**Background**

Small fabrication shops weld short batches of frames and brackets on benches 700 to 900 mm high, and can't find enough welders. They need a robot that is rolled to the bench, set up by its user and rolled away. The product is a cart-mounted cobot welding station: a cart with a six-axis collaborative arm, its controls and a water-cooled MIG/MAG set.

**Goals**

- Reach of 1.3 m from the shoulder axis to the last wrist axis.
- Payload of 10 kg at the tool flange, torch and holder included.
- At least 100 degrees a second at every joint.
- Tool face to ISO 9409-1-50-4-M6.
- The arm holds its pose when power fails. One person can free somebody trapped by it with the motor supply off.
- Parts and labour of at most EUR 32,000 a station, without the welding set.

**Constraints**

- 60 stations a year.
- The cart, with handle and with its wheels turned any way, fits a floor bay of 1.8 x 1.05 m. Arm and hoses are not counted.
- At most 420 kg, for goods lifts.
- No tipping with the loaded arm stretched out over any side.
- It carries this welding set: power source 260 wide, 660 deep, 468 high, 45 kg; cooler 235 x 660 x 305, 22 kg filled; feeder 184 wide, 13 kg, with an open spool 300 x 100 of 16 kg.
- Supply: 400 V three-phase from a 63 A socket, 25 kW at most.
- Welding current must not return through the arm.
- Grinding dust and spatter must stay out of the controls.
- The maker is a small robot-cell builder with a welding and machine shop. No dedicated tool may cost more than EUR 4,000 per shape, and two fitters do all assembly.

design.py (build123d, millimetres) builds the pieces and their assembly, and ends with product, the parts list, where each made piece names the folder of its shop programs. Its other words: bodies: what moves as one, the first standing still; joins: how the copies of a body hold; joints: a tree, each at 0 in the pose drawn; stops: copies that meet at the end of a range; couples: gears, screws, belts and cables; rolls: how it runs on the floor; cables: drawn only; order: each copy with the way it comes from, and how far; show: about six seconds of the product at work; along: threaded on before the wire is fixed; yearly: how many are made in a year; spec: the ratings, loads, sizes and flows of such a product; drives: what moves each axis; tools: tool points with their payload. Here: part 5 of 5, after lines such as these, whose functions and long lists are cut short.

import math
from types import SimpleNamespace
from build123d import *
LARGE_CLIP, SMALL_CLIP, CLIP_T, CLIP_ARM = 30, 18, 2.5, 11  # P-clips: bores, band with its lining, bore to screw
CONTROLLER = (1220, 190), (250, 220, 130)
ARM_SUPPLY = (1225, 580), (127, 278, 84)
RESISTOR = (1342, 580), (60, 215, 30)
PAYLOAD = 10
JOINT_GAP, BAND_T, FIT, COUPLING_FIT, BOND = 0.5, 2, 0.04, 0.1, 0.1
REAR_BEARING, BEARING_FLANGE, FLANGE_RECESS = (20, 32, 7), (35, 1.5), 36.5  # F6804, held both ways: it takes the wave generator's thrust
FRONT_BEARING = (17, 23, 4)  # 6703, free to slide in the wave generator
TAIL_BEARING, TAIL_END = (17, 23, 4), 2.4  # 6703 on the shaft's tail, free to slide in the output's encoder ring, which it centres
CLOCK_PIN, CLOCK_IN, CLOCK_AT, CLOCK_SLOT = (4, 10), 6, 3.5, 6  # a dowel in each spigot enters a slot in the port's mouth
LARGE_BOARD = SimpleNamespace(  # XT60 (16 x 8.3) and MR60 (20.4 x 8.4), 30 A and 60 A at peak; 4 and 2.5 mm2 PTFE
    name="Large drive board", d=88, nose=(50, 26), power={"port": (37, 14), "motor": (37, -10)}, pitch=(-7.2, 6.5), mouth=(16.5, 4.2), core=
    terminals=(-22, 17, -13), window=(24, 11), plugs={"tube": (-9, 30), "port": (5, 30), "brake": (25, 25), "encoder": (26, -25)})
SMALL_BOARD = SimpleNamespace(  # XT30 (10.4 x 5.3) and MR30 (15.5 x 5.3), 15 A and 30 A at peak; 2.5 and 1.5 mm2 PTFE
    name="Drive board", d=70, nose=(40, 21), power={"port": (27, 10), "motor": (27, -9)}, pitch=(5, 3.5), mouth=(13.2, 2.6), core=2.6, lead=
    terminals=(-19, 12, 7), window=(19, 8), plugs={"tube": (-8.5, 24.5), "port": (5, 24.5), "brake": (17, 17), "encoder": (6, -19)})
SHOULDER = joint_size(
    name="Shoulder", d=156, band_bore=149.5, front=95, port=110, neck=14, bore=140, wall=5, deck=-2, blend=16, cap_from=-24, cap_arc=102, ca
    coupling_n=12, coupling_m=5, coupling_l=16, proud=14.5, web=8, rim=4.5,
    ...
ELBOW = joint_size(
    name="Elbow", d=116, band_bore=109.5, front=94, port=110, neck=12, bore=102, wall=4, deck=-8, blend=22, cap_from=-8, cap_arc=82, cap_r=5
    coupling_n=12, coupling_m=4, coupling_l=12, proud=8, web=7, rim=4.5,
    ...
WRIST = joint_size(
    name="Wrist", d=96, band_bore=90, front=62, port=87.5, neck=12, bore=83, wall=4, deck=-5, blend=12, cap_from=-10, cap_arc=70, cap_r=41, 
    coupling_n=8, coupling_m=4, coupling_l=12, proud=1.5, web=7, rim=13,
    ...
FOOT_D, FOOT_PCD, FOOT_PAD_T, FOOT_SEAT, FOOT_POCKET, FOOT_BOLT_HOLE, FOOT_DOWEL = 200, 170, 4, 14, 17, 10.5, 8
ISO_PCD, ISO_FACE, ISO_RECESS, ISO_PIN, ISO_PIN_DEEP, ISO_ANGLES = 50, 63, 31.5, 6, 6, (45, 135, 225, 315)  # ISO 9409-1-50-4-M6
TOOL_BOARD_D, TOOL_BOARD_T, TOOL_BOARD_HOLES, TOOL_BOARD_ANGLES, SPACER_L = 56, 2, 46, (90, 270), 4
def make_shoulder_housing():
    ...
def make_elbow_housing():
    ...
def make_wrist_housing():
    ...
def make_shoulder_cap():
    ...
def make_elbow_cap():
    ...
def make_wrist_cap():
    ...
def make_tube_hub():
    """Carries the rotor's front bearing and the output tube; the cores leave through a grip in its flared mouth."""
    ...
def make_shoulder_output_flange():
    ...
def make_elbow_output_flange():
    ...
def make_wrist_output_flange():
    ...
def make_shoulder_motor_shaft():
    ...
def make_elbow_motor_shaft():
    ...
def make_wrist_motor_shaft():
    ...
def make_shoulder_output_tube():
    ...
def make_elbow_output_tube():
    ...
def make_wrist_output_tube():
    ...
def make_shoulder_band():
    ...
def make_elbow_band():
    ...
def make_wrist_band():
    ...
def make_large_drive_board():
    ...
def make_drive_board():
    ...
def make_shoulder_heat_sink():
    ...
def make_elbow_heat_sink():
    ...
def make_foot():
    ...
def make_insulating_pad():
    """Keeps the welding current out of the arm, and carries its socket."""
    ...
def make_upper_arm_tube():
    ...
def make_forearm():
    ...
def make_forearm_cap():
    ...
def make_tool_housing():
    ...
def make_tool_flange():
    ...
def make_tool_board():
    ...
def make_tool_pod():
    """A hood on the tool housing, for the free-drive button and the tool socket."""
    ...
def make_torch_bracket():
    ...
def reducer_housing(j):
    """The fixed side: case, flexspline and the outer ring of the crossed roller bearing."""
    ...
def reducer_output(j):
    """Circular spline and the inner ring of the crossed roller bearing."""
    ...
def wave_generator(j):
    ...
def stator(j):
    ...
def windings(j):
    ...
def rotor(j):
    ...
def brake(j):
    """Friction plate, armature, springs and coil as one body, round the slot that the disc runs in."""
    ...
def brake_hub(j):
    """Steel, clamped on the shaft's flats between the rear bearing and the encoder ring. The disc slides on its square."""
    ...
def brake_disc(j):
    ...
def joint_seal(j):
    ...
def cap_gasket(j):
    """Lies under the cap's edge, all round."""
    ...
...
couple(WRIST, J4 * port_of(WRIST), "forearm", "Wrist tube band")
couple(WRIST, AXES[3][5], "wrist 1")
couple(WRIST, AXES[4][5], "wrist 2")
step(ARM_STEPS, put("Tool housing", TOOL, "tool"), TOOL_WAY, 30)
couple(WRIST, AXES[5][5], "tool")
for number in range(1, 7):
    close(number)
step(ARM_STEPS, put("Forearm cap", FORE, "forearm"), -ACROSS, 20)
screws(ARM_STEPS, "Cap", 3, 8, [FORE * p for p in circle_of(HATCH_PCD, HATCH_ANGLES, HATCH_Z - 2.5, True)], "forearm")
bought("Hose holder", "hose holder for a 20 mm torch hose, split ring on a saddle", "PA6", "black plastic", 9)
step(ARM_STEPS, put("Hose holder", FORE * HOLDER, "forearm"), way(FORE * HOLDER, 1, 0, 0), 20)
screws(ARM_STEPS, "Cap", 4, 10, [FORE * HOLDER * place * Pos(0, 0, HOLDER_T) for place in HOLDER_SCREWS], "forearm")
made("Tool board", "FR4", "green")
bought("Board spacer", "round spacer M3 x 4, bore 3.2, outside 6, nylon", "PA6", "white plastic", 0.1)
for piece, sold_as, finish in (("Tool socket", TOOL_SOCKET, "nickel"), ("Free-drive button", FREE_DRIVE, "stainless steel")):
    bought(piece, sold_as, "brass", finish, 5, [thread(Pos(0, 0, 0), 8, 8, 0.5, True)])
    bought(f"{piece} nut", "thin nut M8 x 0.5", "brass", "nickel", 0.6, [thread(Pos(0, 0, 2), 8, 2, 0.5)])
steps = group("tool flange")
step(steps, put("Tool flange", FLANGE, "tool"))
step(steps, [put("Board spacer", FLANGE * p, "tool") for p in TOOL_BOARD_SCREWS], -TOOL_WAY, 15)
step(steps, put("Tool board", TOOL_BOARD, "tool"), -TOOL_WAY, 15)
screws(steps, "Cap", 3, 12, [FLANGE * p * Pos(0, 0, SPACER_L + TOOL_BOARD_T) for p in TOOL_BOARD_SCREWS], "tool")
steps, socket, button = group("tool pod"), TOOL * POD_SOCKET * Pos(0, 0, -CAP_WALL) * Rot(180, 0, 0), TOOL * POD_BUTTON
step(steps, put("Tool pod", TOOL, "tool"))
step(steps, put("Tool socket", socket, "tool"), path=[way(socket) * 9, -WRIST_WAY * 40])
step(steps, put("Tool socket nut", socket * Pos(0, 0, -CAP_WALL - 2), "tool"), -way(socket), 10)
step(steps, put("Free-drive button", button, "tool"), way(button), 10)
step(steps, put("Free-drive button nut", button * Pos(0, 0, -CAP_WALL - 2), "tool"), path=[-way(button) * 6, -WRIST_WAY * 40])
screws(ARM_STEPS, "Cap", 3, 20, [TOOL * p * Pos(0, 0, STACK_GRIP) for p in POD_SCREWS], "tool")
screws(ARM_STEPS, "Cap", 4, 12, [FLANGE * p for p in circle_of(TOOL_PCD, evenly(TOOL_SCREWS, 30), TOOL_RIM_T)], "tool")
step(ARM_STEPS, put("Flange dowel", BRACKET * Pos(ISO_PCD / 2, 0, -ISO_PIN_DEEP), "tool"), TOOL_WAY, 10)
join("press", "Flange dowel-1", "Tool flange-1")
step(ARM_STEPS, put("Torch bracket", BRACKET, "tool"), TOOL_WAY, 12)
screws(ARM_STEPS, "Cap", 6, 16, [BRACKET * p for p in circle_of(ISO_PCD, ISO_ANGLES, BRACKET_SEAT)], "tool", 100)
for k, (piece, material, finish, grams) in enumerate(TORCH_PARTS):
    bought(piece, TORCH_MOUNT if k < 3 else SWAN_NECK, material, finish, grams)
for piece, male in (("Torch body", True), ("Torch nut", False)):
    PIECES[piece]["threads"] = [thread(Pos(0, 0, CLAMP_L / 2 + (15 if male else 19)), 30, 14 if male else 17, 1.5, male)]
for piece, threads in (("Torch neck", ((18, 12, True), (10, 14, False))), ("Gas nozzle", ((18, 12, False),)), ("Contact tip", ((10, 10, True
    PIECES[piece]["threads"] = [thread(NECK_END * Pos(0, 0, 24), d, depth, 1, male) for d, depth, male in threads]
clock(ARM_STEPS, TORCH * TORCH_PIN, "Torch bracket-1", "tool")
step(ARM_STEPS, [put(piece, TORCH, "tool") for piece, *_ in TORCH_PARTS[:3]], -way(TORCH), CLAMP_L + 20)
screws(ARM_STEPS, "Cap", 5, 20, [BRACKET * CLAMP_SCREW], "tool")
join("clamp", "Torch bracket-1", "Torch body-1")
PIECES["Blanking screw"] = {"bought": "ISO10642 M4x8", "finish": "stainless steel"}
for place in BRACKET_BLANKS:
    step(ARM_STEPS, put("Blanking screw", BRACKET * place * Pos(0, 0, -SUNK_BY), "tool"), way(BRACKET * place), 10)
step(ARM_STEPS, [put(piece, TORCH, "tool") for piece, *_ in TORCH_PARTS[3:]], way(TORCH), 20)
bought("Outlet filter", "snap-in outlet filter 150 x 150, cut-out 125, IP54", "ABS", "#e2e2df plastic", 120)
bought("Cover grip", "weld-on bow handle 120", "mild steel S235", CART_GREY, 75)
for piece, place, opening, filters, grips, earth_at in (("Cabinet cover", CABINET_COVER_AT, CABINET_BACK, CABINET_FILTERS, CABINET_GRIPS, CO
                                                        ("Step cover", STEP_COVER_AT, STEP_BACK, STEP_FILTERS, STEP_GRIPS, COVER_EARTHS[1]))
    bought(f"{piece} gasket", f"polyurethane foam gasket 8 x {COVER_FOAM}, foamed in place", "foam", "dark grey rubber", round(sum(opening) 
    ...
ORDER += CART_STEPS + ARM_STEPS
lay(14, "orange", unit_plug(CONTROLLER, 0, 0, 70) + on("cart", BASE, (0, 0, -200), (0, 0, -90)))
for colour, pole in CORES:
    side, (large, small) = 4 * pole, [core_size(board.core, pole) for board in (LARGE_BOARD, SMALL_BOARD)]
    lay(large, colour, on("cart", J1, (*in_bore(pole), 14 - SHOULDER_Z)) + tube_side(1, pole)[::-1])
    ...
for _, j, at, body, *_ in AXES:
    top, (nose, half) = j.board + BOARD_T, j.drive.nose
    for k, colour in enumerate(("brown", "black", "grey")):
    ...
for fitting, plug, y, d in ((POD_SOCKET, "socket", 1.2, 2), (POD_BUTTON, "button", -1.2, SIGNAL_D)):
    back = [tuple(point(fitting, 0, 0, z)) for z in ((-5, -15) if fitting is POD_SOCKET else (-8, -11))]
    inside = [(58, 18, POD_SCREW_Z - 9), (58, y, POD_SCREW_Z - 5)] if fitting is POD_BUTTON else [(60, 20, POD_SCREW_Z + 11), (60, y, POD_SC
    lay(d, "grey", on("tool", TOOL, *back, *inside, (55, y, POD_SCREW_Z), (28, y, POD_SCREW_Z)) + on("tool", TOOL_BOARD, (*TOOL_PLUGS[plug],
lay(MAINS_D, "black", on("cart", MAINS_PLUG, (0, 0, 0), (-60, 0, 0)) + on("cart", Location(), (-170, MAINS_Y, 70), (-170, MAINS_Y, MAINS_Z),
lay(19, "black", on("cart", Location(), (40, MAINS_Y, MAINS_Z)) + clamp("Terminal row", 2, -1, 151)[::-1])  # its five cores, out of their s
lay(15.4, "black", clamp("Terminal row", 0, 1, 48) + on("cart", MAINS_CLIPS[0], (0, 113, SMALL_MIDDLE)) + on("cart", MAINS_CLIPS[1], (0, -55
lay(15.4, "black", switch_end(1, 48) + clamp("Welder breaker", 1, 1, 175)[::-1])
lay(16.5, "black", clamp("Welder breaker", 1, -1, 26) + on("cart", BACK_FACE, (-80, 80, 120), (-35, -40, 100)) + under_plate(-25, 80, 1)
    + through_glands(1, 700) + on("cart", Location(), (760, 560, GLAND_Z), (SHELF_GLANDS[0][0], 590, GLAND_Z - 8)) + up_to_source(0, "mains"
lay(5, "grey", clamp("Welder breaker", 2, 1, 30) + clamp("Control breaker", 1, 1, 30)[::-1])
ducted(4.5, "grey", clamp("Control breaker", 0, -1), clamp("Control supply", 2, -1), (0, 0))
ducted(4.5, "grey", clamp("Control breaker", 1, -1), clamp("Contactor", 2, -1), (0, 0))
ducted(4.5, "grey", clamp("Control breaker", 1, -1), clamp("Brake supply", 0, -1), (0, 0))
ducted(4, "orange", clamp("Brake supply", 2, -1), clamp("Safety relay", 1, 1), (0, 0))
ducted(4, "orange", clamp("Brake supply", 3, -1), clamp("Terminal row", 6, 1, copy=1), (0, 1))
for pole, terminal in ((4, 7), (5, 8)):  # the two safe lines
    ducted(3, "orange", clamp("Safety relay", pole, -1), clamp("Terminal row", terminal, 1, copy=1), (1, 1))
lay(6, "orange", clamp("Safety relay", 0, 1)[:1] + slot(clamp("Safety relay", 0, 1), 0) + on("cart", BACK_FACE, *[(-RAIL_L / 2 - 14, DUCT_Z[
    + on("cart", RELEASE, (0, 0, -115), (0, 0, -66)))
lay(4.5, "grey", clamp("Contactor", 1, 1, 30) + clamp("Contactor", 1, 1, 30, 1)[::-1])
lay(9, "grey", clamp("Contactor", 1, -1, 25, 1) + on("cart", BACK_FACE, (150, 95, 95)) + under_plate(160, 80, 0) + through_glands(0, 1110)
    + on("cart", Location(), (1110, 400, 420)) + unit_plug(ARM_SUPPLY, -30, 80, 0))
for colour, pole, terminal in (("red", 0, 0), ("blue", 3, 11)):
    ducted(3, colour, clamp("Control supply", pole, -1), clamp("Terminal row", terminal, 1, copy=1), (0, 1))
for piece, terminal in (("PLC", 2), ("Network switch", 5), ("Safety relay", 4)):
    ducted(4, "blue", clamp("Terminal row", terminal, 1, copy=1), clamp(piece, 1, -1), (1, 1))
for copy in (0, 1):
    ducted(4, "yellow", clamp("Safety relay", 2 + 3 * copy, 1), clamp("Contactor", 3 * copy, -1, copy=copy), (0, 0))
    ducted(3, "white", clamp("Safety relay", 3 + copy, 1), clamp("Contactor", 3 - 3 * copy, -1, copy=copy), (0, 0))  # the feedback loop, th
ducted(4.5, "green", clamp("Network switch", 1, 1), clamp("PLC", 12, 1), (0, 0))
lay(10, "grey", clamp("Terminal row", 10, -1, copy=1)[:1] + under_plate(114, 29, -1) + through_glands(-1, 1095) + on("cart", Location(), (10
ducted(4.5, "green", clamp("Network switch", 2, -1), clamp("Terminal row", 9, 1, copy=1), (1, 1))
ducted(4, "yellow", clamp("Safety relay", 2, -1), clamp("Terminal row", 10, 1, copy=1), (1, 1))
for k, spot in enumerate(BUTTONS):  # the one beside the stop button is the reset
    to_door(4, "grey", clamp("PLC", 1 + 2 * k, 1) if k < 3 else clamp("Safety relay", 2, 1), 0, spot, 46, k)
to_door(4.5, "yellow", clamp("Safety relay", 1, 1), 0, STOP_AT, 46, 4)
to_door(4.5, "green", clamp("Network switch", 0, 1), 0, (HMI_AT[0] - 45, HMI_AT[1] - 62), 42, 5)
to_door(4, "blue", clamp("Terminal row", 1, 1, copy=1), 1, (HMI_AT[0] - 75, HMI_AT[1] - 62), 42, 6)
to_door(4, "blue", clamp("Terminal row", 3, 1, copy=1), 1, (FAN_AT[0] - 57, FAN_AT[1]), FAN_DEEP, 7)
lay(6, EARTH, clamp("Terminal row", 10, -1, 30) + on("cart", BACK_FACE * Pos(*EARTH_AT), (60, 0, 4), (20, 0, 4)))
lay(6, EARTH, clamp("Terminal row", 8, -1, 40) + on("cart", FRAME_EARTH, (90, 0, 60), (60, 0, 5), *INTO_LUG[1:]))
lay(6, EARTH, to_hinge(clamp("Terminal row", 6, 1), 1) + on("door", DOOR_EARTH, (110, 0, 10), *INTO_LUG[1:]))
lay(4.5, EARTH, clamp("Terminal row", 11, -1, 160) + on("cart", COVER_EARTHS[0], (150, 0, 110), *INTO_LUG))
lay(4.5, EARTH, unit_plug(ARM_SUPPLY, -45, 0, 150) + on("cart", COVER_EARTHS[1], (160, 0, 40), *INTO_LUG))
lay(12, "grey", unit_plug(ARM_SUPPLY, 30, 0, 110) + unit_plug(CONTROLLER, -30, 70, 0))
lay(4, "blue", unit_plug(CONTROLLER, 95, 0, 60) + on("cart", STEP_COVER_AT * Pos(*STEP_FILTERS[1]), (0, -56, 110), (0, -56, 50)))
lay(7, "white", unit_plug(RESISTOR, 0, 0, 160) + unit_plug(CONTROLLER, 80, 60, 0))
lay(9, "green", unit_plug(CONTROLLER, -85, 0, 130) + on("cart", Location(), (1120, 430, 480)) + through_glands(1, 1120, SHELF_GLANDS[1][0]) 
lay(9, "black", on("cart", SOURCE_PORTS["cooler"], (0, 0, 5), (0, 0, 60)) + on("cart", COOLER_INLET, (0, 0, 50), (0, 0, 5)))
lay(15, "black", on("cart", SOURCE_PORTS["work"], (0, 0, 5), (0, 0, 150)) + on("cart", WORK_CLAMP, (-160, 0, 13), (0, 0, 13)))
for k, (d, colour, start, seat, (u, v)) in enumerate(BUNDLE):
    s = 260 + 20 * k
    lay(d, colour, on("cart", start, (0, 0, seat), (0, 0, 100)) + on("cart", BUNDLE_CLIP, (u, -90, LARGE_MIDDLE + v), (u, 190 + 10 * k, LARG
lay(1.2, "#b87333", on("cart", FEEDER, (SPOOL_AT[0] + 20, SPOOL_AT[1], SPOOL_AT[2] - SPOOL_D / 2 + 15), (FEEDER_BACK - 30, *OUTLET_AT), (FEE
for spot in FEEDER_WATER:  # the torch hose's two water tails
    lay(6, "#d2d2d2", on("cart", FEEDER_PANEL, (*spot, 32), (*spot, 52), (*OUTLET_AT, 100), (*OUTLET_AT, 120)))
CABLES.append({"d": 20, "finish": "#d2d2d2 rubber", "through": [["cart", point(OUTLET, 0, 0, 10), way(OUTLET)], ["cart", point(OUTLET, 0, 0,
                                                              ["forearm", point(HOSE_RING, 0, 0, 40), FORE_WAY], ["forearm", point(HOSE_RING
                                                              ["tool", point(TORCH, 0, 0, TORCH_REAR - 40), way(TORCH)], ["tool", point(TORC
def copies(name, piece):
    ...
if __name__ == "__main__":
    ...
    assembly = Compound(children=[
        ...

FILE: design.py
        *copies("Braked castor pedal", make_castor_pedal()),  # Braked castor pedal
        *copies("Cap screw M8x12", cap_screw(8, 12)),  # Cap screw M8x12
        *copies("Touch panel", make_touch_panel()),  # Touch panel
        *copies("Screen gasket", make_screen_gasket()),  # Screen gasket
        *copies("Touch screen", make_touch_screen()),  # Touch screen
        *copies("Touch panel clamp", make_touch_panel_clamp()),  # Touch panel clamp
        *copies("Button bezel", make_button_bezel()),  # Button bezel
        *copies("Button head", make_button_head()),  # Button head
        *copies("Button contacts", make_button_contacts()),  # Button contacts
        *copies("Release key", make_release_key()),  # Release key
        *copies("Release key contacts", make_release_key_contacts()),  # Release key contacts
        *copies("Stop button collar", make_stop_button_collar()),  # Stop button collar
        *copies("Stop button head", make_stop_button_head()),  # Stop button head
        *copies("Stop button contacts", make_button_contacts()),  # Stop button contacts
        *copies("Isolator plate", make_isolator_plate()),  # Isolator plate
        *copies("Isolator knob", make_isolator_knob()),  # Isolator knob
        *copies("Isolator nut", make_isolator_nut()),  # Isolator nut
        *copies("Isolator switch", make_isolator_switch()),  # Isolator switch
        *copies("Isolator shaft", make_isolator_shaft()),  # Isolator shaft
        *copies("Cap screw M4x12", cap_screw(4, 12)),  # Cap screw M4x12
        *copies("Nut M4", panel_nut(7, 4, 3.2)),  # Nut M4
        *copies("Backplate", make_backplate()),  # Backplate
        *copies("DIN rail", make_din_rail()),  # DIN rail
        *copies("Wiring duct", make_wiring_duct()),  # Wiring duct
        *copies("Earth lug", make_earth_lug()),  # Earth lug
        *copies("Welder breaker", rail_device(*DEVICES["Welder breaker"][3])),  # Welder breaker
        *copies("Control breaker", rail_device(*DEVICES["Control breaker"][3])),  # Control breaker
        *copies("Control supply", rail_device(*DEVICES["Control supply"][3])),  # Control supply
        *copies("Brake supply", rail_device(*DEVICES["Brake supply"][3])),  # Brake supply
        *copies("Contactor", rail_device(*DEVICES["Contactor"][3])),  # Contactor
        *copies("Safety relay", rail_device(*DEVICES["Safety relay"][3])),  # Safety relay
        *copies("PLC", rail_device(*DEVICES["PLC"][3])),  # PLC
        *copies("Network switch", rail_device(*DEVICES["Network switch"][3])),  # Network switch
        *copies("Terminal row", rail_device(*DEVICES["Terminal row"][3])),  # Terminal row
        *copies("Button screw M4x8", button_screw(4, 8)),  # Button screw M4x8
        *copies("Button screw M5x10", button_screw(5, 10)),  # Button screw M5x10
        *copies("Flange nut", make_flange_nut()),  # Flange nut
        *copies("Cable gland", make_cable_gland()),  # Cable gland
        *copies("Gland nut", panel_nut(32, 25, 5)),  # Gland nut
        *copies("Mains gland", make_mains_gland()),  # Mains gland
        *copies("Mains gland nut", panel_nut(50, 40, 7)),  # Mains gland nut
        *copies("Cable clamp 30", cable_clamp(LARGE_CLIP)),  # Cable clamp 30
        *copies("Cable clamp 18", cable_clamp(SMALL_CLIP)),  # Cable clamp 18
        *copies("Arm controller", floor_unit(CONTROLLER)),  # Arm controller
        *copies("Arm supply", floor_unit(ARM_SUPPLY)),  # Arm supply
        *copies("Braking resistor", floor_unit(RESISTOR)),  # Braking resistor
        *copies("Cooler case", make_cooler_case()),  # Cooler case
        *copies("Cooler bezel", make_cooler_bezel()),  # Cooler bezel
        *copies("Cooler panel", make_cooler_panel()),  # Cooler panel
        *copies("Cooler tank neck", make_cooler_tank_neck()),  # Cooler tank neck
        *copies("Cooler works", make_cooler_works()),  # Cooler works
        *copies("Cooler coupling", coupling()),  # Cooler coupling
        *copies("Cooler filter", coupling()),  # Cooler filter
        *copies("Cooler socket", panel_boss(30, 10)),  # Cooler socket
        *copies("Power source case", make_power_source_case()),  # Power source case
        *copies("Power source bezel", make_power_source_bezel()),  # Power source bezel
        *copies("Power source pane", make_power_source_pane()),  # Power source pane
        *copies("Power source louvre", make_power_source_louvre()),  # Power source louvre
        *copies("Power source cheek", make_power_source_cheek()),  # Power source cheek
        *copies("Welding socket", make_welding_socket()),  # Welding socket
        *copies("Front plus socket", make_welding_socket()),  # Front plus socket
        *copies("Rear socket", panel_boss(34, 10)),  # Rear socket
        *copies("Lifting eye", make_lifting_eye()),  # Lifting eye
        *copies("Inverter", make_inverter()),  # Inverter
        *copies("Cap screw M6x12", cap_screw(6, 12)),  # Cap screw M6x12
        *copies("Feeder frame", make_feeder_frame()),  # Feeder frame
        *copies("Feeder door", make_feeder_door()),  # Feeder door
        *copies("Feeder front", make_feeder_front()),  # Feeder front
        *copies("Feeder drive", make_feeder_drive()),  # Feeder drive
        *copies("Torch connector", make_torch_connector()),  # Torch connector
        *copies("Feeder coupling", coupling()),  # Feeder coupling
        *copies("Feeder knob", make_feeder_knob()),  # Feeder knob
        *copies("Feeder sole", make_feeder_sole()),  # Feeder sole
        *copies("Feeder socket", panel_boss(24, 14)),  # Feeder socket
        *copies("Feeder stud", panel_boss(20, 10)),  # Feeder stud
        *copies("Wire spool", make_wire_spool()),  # Wire spool
        *copies("Spool nut", make_spool_nut()),  # Spool nut
        *copies("Mains plug", make_mains_plug()),  # Mains plug
        *copies("Work clamp", make_work_clamp()),  # Work clamp
        *copies("Gas plug", make_gas_plug()),  # Gas plug
        *copies("Shoulder reducer housing", reducer_housing(SHOULDER)),  # Shoulder reducer housing
        *copies("Shoulder reducer output", reducer_output(SHOULDER)),  # Shoulder reducer output
        *copies("Shoulder wave generator", wave_generator(SHOULDER)),  # Shoulder wave generator
        *copies("Shoulder motor shaft", make_shoulder_motor_shaft()),  # Shoulder motor shaft
        *copies("Shoulder rotor", rotor(SHOULDER)),  # Shoulder rotor
        *copies("Shoulder housing", make_shoulder_housing()),  # Shoulder housing
        *copies("Shoulder stator", stator(SHOULDER)),  # Shoulder stator
        *copies("Shoulder windings", windings(SHOULDER)),  # Shoulder windings
        *copies("Cap screw M5x25", cap_screw(5, 25)),  # Cap screw M5x25
        *copies("Rear bearing inner", bearing_inner(REAR_BEARING)),  # Rear bearing inner
        *copies("Rear bearing outer", bearing_outer(REAR_BEARING, BEARING_FLANGE)),  # Rear bearing outer
        *copies("Cap screw M5x20", cap_screw(5, 20)),  # Cap screw M5x20
        *copies("Shoulder seal", joint_seal(SHOULDER)),  # Shoulder seal
        *copies("Shoulder output flange", make_shoulder_output_flange()),  # Shoulder output flange
        *copies("Clocking dowel", dowel(*CLOCK_PIN)),  # Clocking dowel
        *copies("Tube hub", make_tube_hub()),  # Tube hub
        *copies("Front bearing inner", bearing_inner(FRONT_BEARING)),  # Front bearing inner
        *copies("Front bearing outer", bearing_outer(FRONT_BEARING)),  # Front bearing outer
        *copies("Shoulder output tube", make_shoulder_output_tube()),  # Shoulder output tube
        *copies("Cap screw M6x16", cap_screw(6, 16)),  # Cap screw M6x16
        *copies("Shoulder brake", brake(SHOULDER)),  # Shoulder brake
        *copies("Shoulder brake disc", brake_disc(SHOULDER)),  # Shoulder brake disc
        *copies("Shoulder brake hub", brake_hub(SHOULDER)),  # Shoulder brake hub
        *copies("Cap screw M3x20", cap_screw(3, 20)),  # Cap screw M3x20
        *copies("Motor encoder ring", make_motor_encoder_ring()),  # Motor encoder ring

        *copies("Output encoder ring", make_output_encoder_ring()),  # Output encoder ring
        *copies("Set screw M3x4", set_screw(3, 4)),  # Set screw M3x4
        *copies("Encoder reader", make_encoder_reader()),  # Encoder reader
        *copies("Large drive board", make_large_drive_board()),  # Large drive board
        *copies("Cable grip", cable_grip(SMALL_BOARD.core)),  # Cable grip
        *copies("Large cable grip", cable_grip(LARGE_BOARD.core)),  # Large cable grip
        *copies("Hub grip", hub_grip(SMALL_BOARD.core)),  # Hub grip
        *copies("Large hub grip", hub_grip(LARGE_BOARD.core)),  # Large hub grip
        *copies("Cable tie", cable_tie(SMALL_BOARD.core)),  # Cable tie
        *copies("Large cable tie", cable_tie(LARGE_BOARD.core)),  # Large cable tie
        *copies("Tail bearing inner", bearing_inner(TAIL_BEARING)),  # Tail bearing inner
        *copies("Tail bearing outer", bearing_outer(TAIL_BEARING)),  # Tail bearing outer
        *copies("Shoulder heat sink", make_shoulder_heat_sink()),  # Shoulder heat sink
        *copies("Elbow heat sink", make_elbow_heat_sink()),  # Elbow heat sink
        *copies("Thermal pad", make_thermal_pad()),  # Thermal pad
        *copies("Drive board", make_drive_board()),  # Drive board
        *copies("Elbow reducer housing", reducer_housing(ELBOW)),  # Elbow reducer housing
        *copies("Elbow reducer output", reducer_output(ELBOW)),  # Elbow reducer output
        *copies("Elbow wave generator", wave_generator(ELBOW)),  # Elbow wave generator
        *copies("Elbow motor shaft", make_elbow_motor_shaft()),  # Elbow motor shaft
        *copies("Elbow rotor", rotor(ELBOW)),  # Elbow rotor
        *copies("Cap screw M3x12", cap_screw(3, 12)),  # Cap screw M3x12
        *copies("Elbow housing", make_elbow_housing()),  # Elbow housing
        *copies("Elbow stator", stator(ELBOW)),  # Elbow stator
        *copies("Elbow windings", windings(ELBOW)),  # Elbow windings
        *copies("Cap screw M4x25", cap_screw(4, 25)),  # Cap screw M4x25
        *copies("Elbow seal", joint_seal(ELBOW)),  # Elbow seal
        *copies("Elbow output flange", make_elbow_output_flange()),  # Elbow output flange
        *copies("Elbow output tube", make_elbow_output_tube()),  # Elbow output tube
        *copies("Cap screw M5x16", cap_screw(5, 16)),  # Cap screw M5x16
        *copies("Elbow brake", brake(ELBOW)),  # Elbow brake
        *copies("Elbow brake disc", brake_disc(ELBOW)),  # Elbow brake disc
        *copies("Elbow brake hub", brake_hub(ELBOW)),  # Elbow brake hub
        *copies("Wrist reducer housing", reducer_housing(WRIST)),  # Wrist reducer housing
        *copies("Wrist reducer output", reducer_output(WRIST)),  # Wrist reducer output
        *copies("Wrist wave generator", wave_generator(WRIST)),  # Wrist wave generator
        *copies("Wrist motor shaft", make_wrist_motor_shaft()),  # Wrist motor shaft
        *copies("Wrist rotor", rotor(WRIST)),  # Wrist rotor
        *copies("Wrist housing", make_wrist_housing()),  # Wrist housing
        *copies("Wrist stator", stator(WRIST)),  # Wrist stator
        *copies("Wrist windings", windings(WRIST)),  # Wrist windings
        *copies("Wrist seal", joint_seal(WRIST)),  # Wrist seal
        *copies("Wrist output flange", make_wrist_output_flange()),  # Wrist output flange
        *copies("Wrist output tube", make_wrist_output_tube()),  # Wrist output tube
        *copies("Wrist brake", brake(WRIST)),  # Wrist brake
        *copies("Wrist brake disc", brake_disc(WRIST)),  # Wrist brake disc
        *copies("Wrist brake hub", brake_hub(WRIST)),  # Wrist brake hub
        *copies("Foot dowel", dowel(FOOT_DOWEL - FIT, 30)),  # Foot dowel
        *copies("Insulating pad", make_insulating_pad()),  # Insulating pad
        *copies("Base socket", make_base_socket()),  # Base socket
        *copies("Base socket nut", panel_nut(30, 25, 4)),  # Base socket nut
        *copies("Base plug", make_base_plug()),  # Base plug
        *copies("Foot", make_foot()),  # Foot
        *copies("Insulating bush", make_insulating_bush()),  # Insulating bush
        *copies("Bush cap", make_bush_cap()),  # Bush cap
        *copies("Cap screw M8x35", cap_screw(8, 35)),  # Cap screw M8x35
        *copies("Countersunk screw M5x16", sunk_screw(5, 16)),  # Countersunk screw M5x16
        *copies("Shoulder band", make_shoulder_band()),  # Shoulder band
        *copies("Upper arm tube", make_upper_arm_tube()),  # Upper arm tube
        *copies("Countersunk screw M4x12", sunk_screw(4, 12)),  # Countersunk screw M4x12
        *copies("Elbow tube band", make_elbow_band()),  # Elbow tube band
        *copies("Forearm", make_forearm()),  # Forearm
        *copies("Elbow band", make_elbow_band()),  # Elbow band
        *copies("Wrist tube band", make_wrist_band()),  # Wrist tube band
        *copies("Wrist band", make_wrist_band()),  # Wrist band
        *copies("Tool housing", make_tool_housing()),  # Tool housing
        *copies("Shoulder cap", make_shoulder_cap()),  # Shoulder cap
        *copies("Shoulder cap gasket", cap_gasket(SHOULDER)),  # Shoulder cap gasket
        *copies("Elbow cap", make_elbow_cap()),  # Elbow cap
        *copies("Elbow cap gasket", cap_gasket(ELBOW)),  # Elbow cap gasket
        *copies("Wrist cap", make_wrist_cap()),  # Wrist cap
        *copies("Wrist cap gasket", cap_gasket(WRIST)),  # Wrist cap gasket
        *copies("Forearm cap", make_forearm_cap()),  # Forearm cap
        *copies("Hose holder", make_hose_holder()),  # Hose holder
        *copies("Cap screw M4x10", cap_screw(4, 10)),  # Cap screw M4x10
        *copies("Cap screw M3x8", cap_screw(3, 8)),  # Cap screw M3x8
        *copies("Tool flange", make_tool_flange()),  # Tool flange
        *copies("Board spacer", plain_ring(6, 3.2, SPACER_L)),  # Board spacer
        *copies("Tool board", make_tool_board()),  # Tool board
        *copies("Tool pod", make_tool_pod()),  # Tool pod
        *copies("Tool socket", panel_fitting(10, 5, 8, 8)),  # Tool socket
        *copies("Tool socket nut", panel_nut(10, 8, 2)),  # Tool socket nut
        *copies("Free-drive button", panel_fitting(11, 2, 8, 8)),  # Free-drive button
        *copies("Free-drive button nut", panel_nut(10, 8, 2)),  # Free-drive button nut
        *copies("Flange dowel", dowel(ISO_PIN, 12)),  # Flange dowel
        *copies("Torch bracket", make_torch_bracket()),  # Torch bracket
        *copies("Blanking screw", sunk_screw(4, 8)),  # Blanking screw
        *copies("Torch body", make_torch_body()),  # Torch body
        *copies("Torch handle", make_torch_handle()),  # Torch handle
        *copies("Torch window", make_torch_window()),  # Torch window
        *copies("Torch nut", make_torch_nut()),  # Torch nut
        *copies("Torch neck", make_torch_neck()),  # Torch neck
        *copies("Torch insulator", make_torch_insulator()),  # Torch insulator
        *copies("Gas nozzle", make_gas_nozzle()),  # Gas nozzle
        *copies("Contact tip", make_contact_tip()),  # Contact tip
        *copies("Cabinet cover", make_cabinet_cover()),  # Cabinet cover
        *copies("Step cover", make_step_cover()),  # Step cover
        *copies("Cabinet cover gasket", cover_gasket(CABINET_BACK)),  # Cabinet cover gasket
        *copies("Step cover gasket", cover_gasket(STEP_BACK)),  # Step cover gasket
        *copies("Cover grip", make_cover_grip()),  # Cover grip
        *copies("Outlet filter", air_filter(False)),  # Outlet filter
        *copies("Filter fan", air_filter(True)),  # Filter fan
    ])

SEAM = [(1.8, (-107, 9, -163, 144, 44, 5), 0), (0.4, (-107, 6, -166, 139, 44, 5), 0), (1.1, (-86, 16, -174, 129, 27, 1), -25), (1.1, (-65, 19, -179, 126, 11, -3), -50),
        (1.1, (-44, 17, -179, 129, -7, -7), -75), (0.6, (-44, 24, -168, 142, -7, -40), -75)]

product = {
    "name": "Cart-mounted cobot welding station with a six-axis robot arm",
    "yearly": 60,
    "pieces": PIECES,
    "bodies": BODIES,
    "joins": JOINS,
    "joints": JOINTS,
    "stops": STOPS,
    "couples": COUPLES,
    "drives": DRIVES,
    "tools": [{"on": "Tool flange-1", "at": BRACKET.position, "payload_kg": PAYLOAD}],
    "rolls": {"along": [1, 0, 0], "wheels": WHEELS},

    # Rails
    #   400 V 3N 63 A: plug, 5 x 16 mm2, terminal row 1, main switch (line below, load above), welder breaker (50 A, 4 x 10 mm2), power source, and from it the cooler (400 V) and the feeder (42 V).
    #   230 V 16 A: control breaker, then the control supply and the brake supply, and through both contactors in series the arm supply (3 x 2.5 mm2).
    #   24 V 5 A: control supply, terminal row 2, then PLC, network switch, safety relay, touch panel, both fans and the arm controller's logic.
    #   48 V bus, 30 A and 42 A at peak: arm supply, arm controller with its fuse and braking resistor, base plug, then a pair from board to board:
    #     4 mm2 as far as the elbow, 2.5 mm2 to the wrists and the tool board. A pair that passes an output tube ends there in ferrules, in two screw terminals; other ends have XT60 or XT30.
    #   48 V 2.5 A: brake supply. As AUX it feeds each drive board's logic and encoders (3.3 V), also in a stop. As SAFE A, through one contact of the safety relay, it feeds each
    #     board's gates (12 V) and its brake; as SAFE B, through another, it enables the gate drivers and the brake's return. All pass the controller and the base plug, and run with the CAN pair.
    #   24 V 0.5 A: made on the tool board, behind a fuse.
    #   Welding current, 500 A: power source, 70 mm2 lead to the feeder, torch hose, contact tip; back through the work clamp.
    #   Earth: terminal row 1 to the backplate, frame, door and cabinet cover, the arm supply to the step cover. The arm has 48 V only, and stands insulated.
    # Drivers and inputs
    #   Each motor: its joint's drive board, three leads through the housing's window. Base and shoulder take 23 A rated and 37 A at peak,
    #     the elbow 14 and 22 A (MR60, 2.5 mm2), the wrists 6.5 and 13 A (MR30, 1.5 mm2).
    #   Each brake: the board's brake output, two cores. Each pair of encoders: the board's encoder port, six cores. Boards to controller: the CAN pair.
    #   Free-drive button and tool socket: the tool board. Three door buttons: PLC inputs, two cores each; the fourth: the safety relay's reset. Fan: 24 V, two cores.
    #   Stop button: two channels to the safety relay. Its six contacts drop each contactor, cut each safe line (either alone stops the gates and closes the brakes), and open
    #     the controller's two safety inputs, which take the weld enable away. It pulls in again only on the reset button, and only if both contactors' mirror contacts have closed.
    #     At every stop each board reports whether both its safe lines fell; if one stays up, the controller refuses to move.
    #   Release key: while it is held, its two NO contacts bridge the safe lines and its two NC contacts open the stop's channels, so a stuck key bars the reset.
    #     The bus stays off; the joint chosen on the touch panel opens its brake, and its shorted windings damp it.
    #   Touch panel, PLC and controller: Ethernet to the switch. Power source: the controller's green interface cable. Feed motor and gas valve: the power source.
    #   Water: cooler, two hoses, feeder, two tails, torch hose and back. Gas: plug, hose, the feeder's valve, torch hose, nozzle.
    "cables": CABLES,
    "order": ORDER,
    "show": [{"move": {**{axis[0]: angle for axis, angle in zip(AXES, angles)}, "spool": spool}, "seconds": seconds, "steady": seconds == 1.1} for seconds, angles, spool in SEAM],
    "spec": {"grams": 350000, "volts": 400, "watts": 25000, "mates": [["Tool flange-1", "PCD 50"], ["Foot-1", "PCD 170"]]},
}
